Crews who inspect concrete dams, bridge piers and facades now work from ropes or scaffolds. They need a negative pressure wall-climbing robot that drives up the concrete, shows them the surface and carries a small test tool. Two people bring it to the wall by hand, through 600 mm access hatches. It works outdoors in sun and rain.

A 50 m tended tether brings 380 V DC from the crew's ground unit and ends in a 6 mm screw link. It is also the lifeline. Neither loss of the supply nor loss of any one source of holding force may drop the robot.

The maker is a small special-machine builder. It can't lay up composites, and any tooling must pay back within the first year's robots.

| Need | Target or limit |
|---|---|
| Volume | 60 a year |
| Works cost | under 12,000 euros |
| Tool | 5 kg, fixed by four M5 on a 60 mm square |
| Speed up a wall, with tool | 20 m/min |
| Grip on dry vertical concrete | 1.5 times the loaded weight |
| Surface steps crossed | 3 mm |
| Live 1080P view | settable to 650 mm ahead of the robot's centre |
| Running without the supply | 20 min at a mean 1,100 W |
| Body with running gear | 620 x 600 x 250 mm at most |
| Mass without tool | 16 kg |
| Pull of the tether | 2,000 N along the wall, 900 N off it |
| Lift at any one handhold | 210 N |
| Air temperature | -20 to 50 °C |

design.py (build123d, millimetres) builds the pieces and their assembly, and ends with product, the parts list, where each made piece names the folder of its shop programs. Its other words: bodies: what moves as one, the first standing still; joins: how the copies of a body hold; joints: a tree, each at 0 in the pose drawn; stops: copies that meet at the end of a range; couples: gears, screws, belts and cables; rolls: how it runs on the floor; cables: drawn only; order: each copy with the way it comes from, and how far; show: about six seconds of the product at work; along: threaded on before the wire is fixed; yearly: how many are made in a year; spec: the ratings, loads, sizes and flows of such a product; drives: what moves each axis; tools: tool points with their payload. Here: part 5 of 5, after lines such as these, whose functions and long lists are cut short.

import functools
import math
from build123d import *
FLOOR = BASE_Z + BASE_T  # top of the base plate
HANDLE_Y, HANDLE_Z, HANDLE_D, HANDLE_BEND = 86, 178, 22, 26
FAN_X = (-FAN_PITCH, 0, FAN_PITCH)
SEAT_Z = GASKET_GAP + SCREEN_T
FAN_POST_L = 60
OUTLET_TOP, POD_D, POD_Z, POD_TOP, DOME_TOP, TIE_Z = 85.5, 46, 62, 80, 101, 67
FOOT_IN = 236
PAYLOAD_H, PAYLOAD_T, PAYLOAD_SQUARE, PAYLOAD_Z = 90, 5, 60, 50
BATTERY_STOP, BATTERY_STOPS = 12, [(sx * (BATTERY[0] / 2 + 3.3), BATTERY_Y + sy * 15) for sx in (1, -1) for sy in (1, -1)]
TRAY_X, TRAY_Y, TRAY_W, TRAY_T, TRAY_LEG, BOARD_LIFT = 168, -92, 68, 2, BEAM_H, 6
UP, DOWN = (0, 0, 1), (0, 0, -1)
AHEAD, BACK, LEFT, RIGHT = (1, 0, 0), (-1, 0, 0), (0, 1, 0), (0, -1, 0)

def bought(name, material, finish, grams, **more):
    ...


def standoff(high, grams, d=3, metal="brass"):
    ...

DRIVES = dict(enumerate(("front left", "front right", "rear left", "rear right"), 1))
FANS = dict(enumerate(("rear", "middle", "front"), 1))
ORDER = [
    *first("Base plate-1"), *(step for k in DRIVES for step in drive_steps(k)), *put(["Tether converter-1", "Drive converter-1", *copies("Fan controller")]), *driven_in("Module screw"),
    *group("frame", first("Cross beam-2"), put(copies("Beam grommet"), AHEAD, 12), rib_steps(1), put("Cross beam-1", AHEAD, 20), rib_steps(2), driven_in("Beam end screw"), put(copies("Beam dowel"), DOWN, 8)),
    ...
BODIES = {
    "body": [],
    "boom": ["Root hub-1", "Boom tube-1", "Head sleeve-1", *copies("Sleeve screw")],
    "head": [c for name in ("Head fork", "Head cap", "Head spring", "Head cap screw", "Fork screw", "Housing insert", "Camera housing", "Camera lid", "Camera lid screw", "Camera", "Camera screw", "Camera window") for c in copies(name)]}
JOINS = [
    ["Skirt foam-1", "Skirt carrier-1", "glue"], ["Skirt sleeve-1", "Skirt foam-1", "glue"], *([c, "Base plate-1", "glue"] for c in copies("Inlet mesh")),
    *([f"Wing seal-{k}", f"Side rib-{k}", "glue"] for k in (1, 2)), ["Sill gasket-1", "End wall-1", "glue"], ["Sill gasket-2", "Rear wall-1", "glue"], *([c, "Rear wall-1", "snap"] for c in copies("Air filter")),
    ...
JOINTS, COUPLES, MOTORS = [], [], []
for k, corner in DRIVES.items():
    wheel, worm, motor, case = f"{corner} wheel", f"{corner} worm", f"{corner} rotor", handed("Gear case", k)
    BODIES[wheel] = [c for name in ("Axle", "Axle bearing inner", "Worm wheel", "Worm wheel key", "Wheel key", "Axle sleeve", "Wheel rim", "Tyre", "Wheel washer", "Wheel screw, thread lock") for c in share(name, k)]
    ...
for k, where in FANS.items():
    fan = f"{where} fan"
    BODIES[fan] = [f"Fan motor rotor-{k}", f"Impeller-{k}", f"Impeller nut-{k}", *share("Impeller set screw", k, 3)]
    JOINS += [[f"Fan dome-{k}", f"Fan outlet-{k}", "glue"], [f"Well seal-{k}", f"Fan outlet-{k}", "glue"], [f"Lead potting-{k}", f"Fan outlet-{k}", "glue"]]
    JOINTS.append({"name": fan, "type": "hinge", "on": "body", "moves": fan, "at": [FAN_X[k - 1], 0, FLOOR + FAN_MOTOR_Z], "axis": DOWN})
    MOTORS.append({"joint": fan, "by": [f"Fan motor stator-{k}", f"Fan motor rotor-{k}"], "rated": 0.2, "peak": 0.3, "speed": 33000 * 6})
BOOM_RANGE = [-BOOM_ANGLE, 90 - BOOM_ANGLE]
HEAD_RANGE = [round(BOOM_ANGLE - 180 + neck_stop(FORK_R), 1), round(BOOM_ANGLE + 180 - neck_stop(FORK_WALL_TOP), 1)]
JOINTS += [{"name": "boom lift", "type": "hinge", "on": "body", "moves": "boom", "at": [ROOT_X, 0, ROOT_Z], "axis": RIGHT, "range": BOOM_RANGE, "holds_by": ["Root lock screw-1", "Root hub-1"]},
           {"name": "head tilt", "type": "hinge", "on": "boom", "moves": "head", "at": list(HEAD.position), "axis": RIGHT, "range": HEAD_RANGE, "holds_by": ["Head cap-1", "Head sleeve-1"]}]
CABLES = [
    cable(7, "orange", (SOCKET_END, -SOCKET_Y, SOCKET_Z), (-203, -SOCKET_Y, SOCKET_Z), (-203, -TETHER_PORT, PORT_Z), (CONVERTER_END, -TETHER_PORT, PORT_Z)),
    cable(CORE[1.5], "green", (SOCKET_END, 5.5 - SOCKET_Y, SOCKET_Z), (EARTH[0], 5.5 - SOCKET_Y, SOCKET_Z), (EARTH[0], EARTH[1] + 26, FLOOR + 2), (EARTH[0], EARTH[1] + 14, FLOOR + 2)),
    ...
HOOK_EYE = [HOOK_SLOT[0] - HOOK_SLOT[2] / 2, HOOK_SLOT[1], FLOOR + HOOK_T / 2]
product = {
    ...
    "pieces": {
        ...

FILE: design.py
        "Tray leg": standoff(TRAY_LEG, 11.1),
        "Fan post": standoff(FAN_POST_L, 6.8, 4, "aluminium"),
        "Battery stop": standoff(BATTERY_STOP, 2.7),
        "Battery pad": bought("self-adhesive EPDM foam pad 28 x 40 x 3", "foam", "black foam", 0.4),
        "Thermal pad": bought("self-adhesive acrylic thermal gap pad 38 x 14 x 4.5, 3 W/m K", "rubber", "grey rubber", 5.5)},
    "bodies": BODIES,
    "joins": JOINS,
    "joints": JOINTS,
    "stops": [{"joint": "boom lift", "at": end, "between": ["Root hub-1", "Boom bridge-1"]} for end in BOOM_RANGE] + [{"joint": "head tilt", "at": end, "between": ["Head fork-1", "Head sleeve-1"]} for end in HEAD_RANGE],
    "couples": COUPLES,
    "drives": MOTORS,
    "rolls": {"along": AHEAD, "wheels": [[f"{corner} wheel", f"Tyre-{k}"] for k, corner in DRIVES.items()]},
    "tools": [{"on": "Payload bracket-1", "at": [FOOT_IN + PAYLOAD_T, 0, FLOOR + PAYLOAD_Z], "payload_kg": 5}],
    "cables": CABLES,
    "order": ORDER,
    "show": [{"move": {f"{where} fan": 1440 for where in FANS.values()}, "seconds": 1, "steady": True},
             {"move": {"roll": 400, **{f"{where} fan": 4320 for where in FANS.values()}}, "seconds": 2, "steady": True},
             {"move": {"boom lift": -30, "head tilt": 30, **{f"{where} fan": 5760 for where in FANS.values()}}, "seconds": 1},
             {"move": {"roll": 0, "boom lift": 25, "head tilt": -25, **{f"{where} fan": 8640 for where in FANS.values()}}, "seconds": 2}],
    "spec": {"flows": [{"of": "air", "bar": 0.07, "in": [x + 36, 0, FLOOR + SEAT_Z + 5], "out": [x + 32, 0, FLOOR + OUTLET_TOP - 3], "bore": 5} for x in FAN_X],
             "grams": 16000, "volts": 380, "watts": 1100, "run_hours": 0.33, "celsius": [-20, 50], "use": "outdoor",
             "loads": [{"on": "Tether hook-1", "newtons": 2000, "way": BACK, "at": HOOK_EYE}, {"on": "Tether hook-1", "newtons": 900, "way": UP, "at": HOOK_EYE},
                       {"on": "Handle-1", "newtons": 210, "way": UP, "at": [0, HANDLE_Y, HANDLE_Z]}]}}
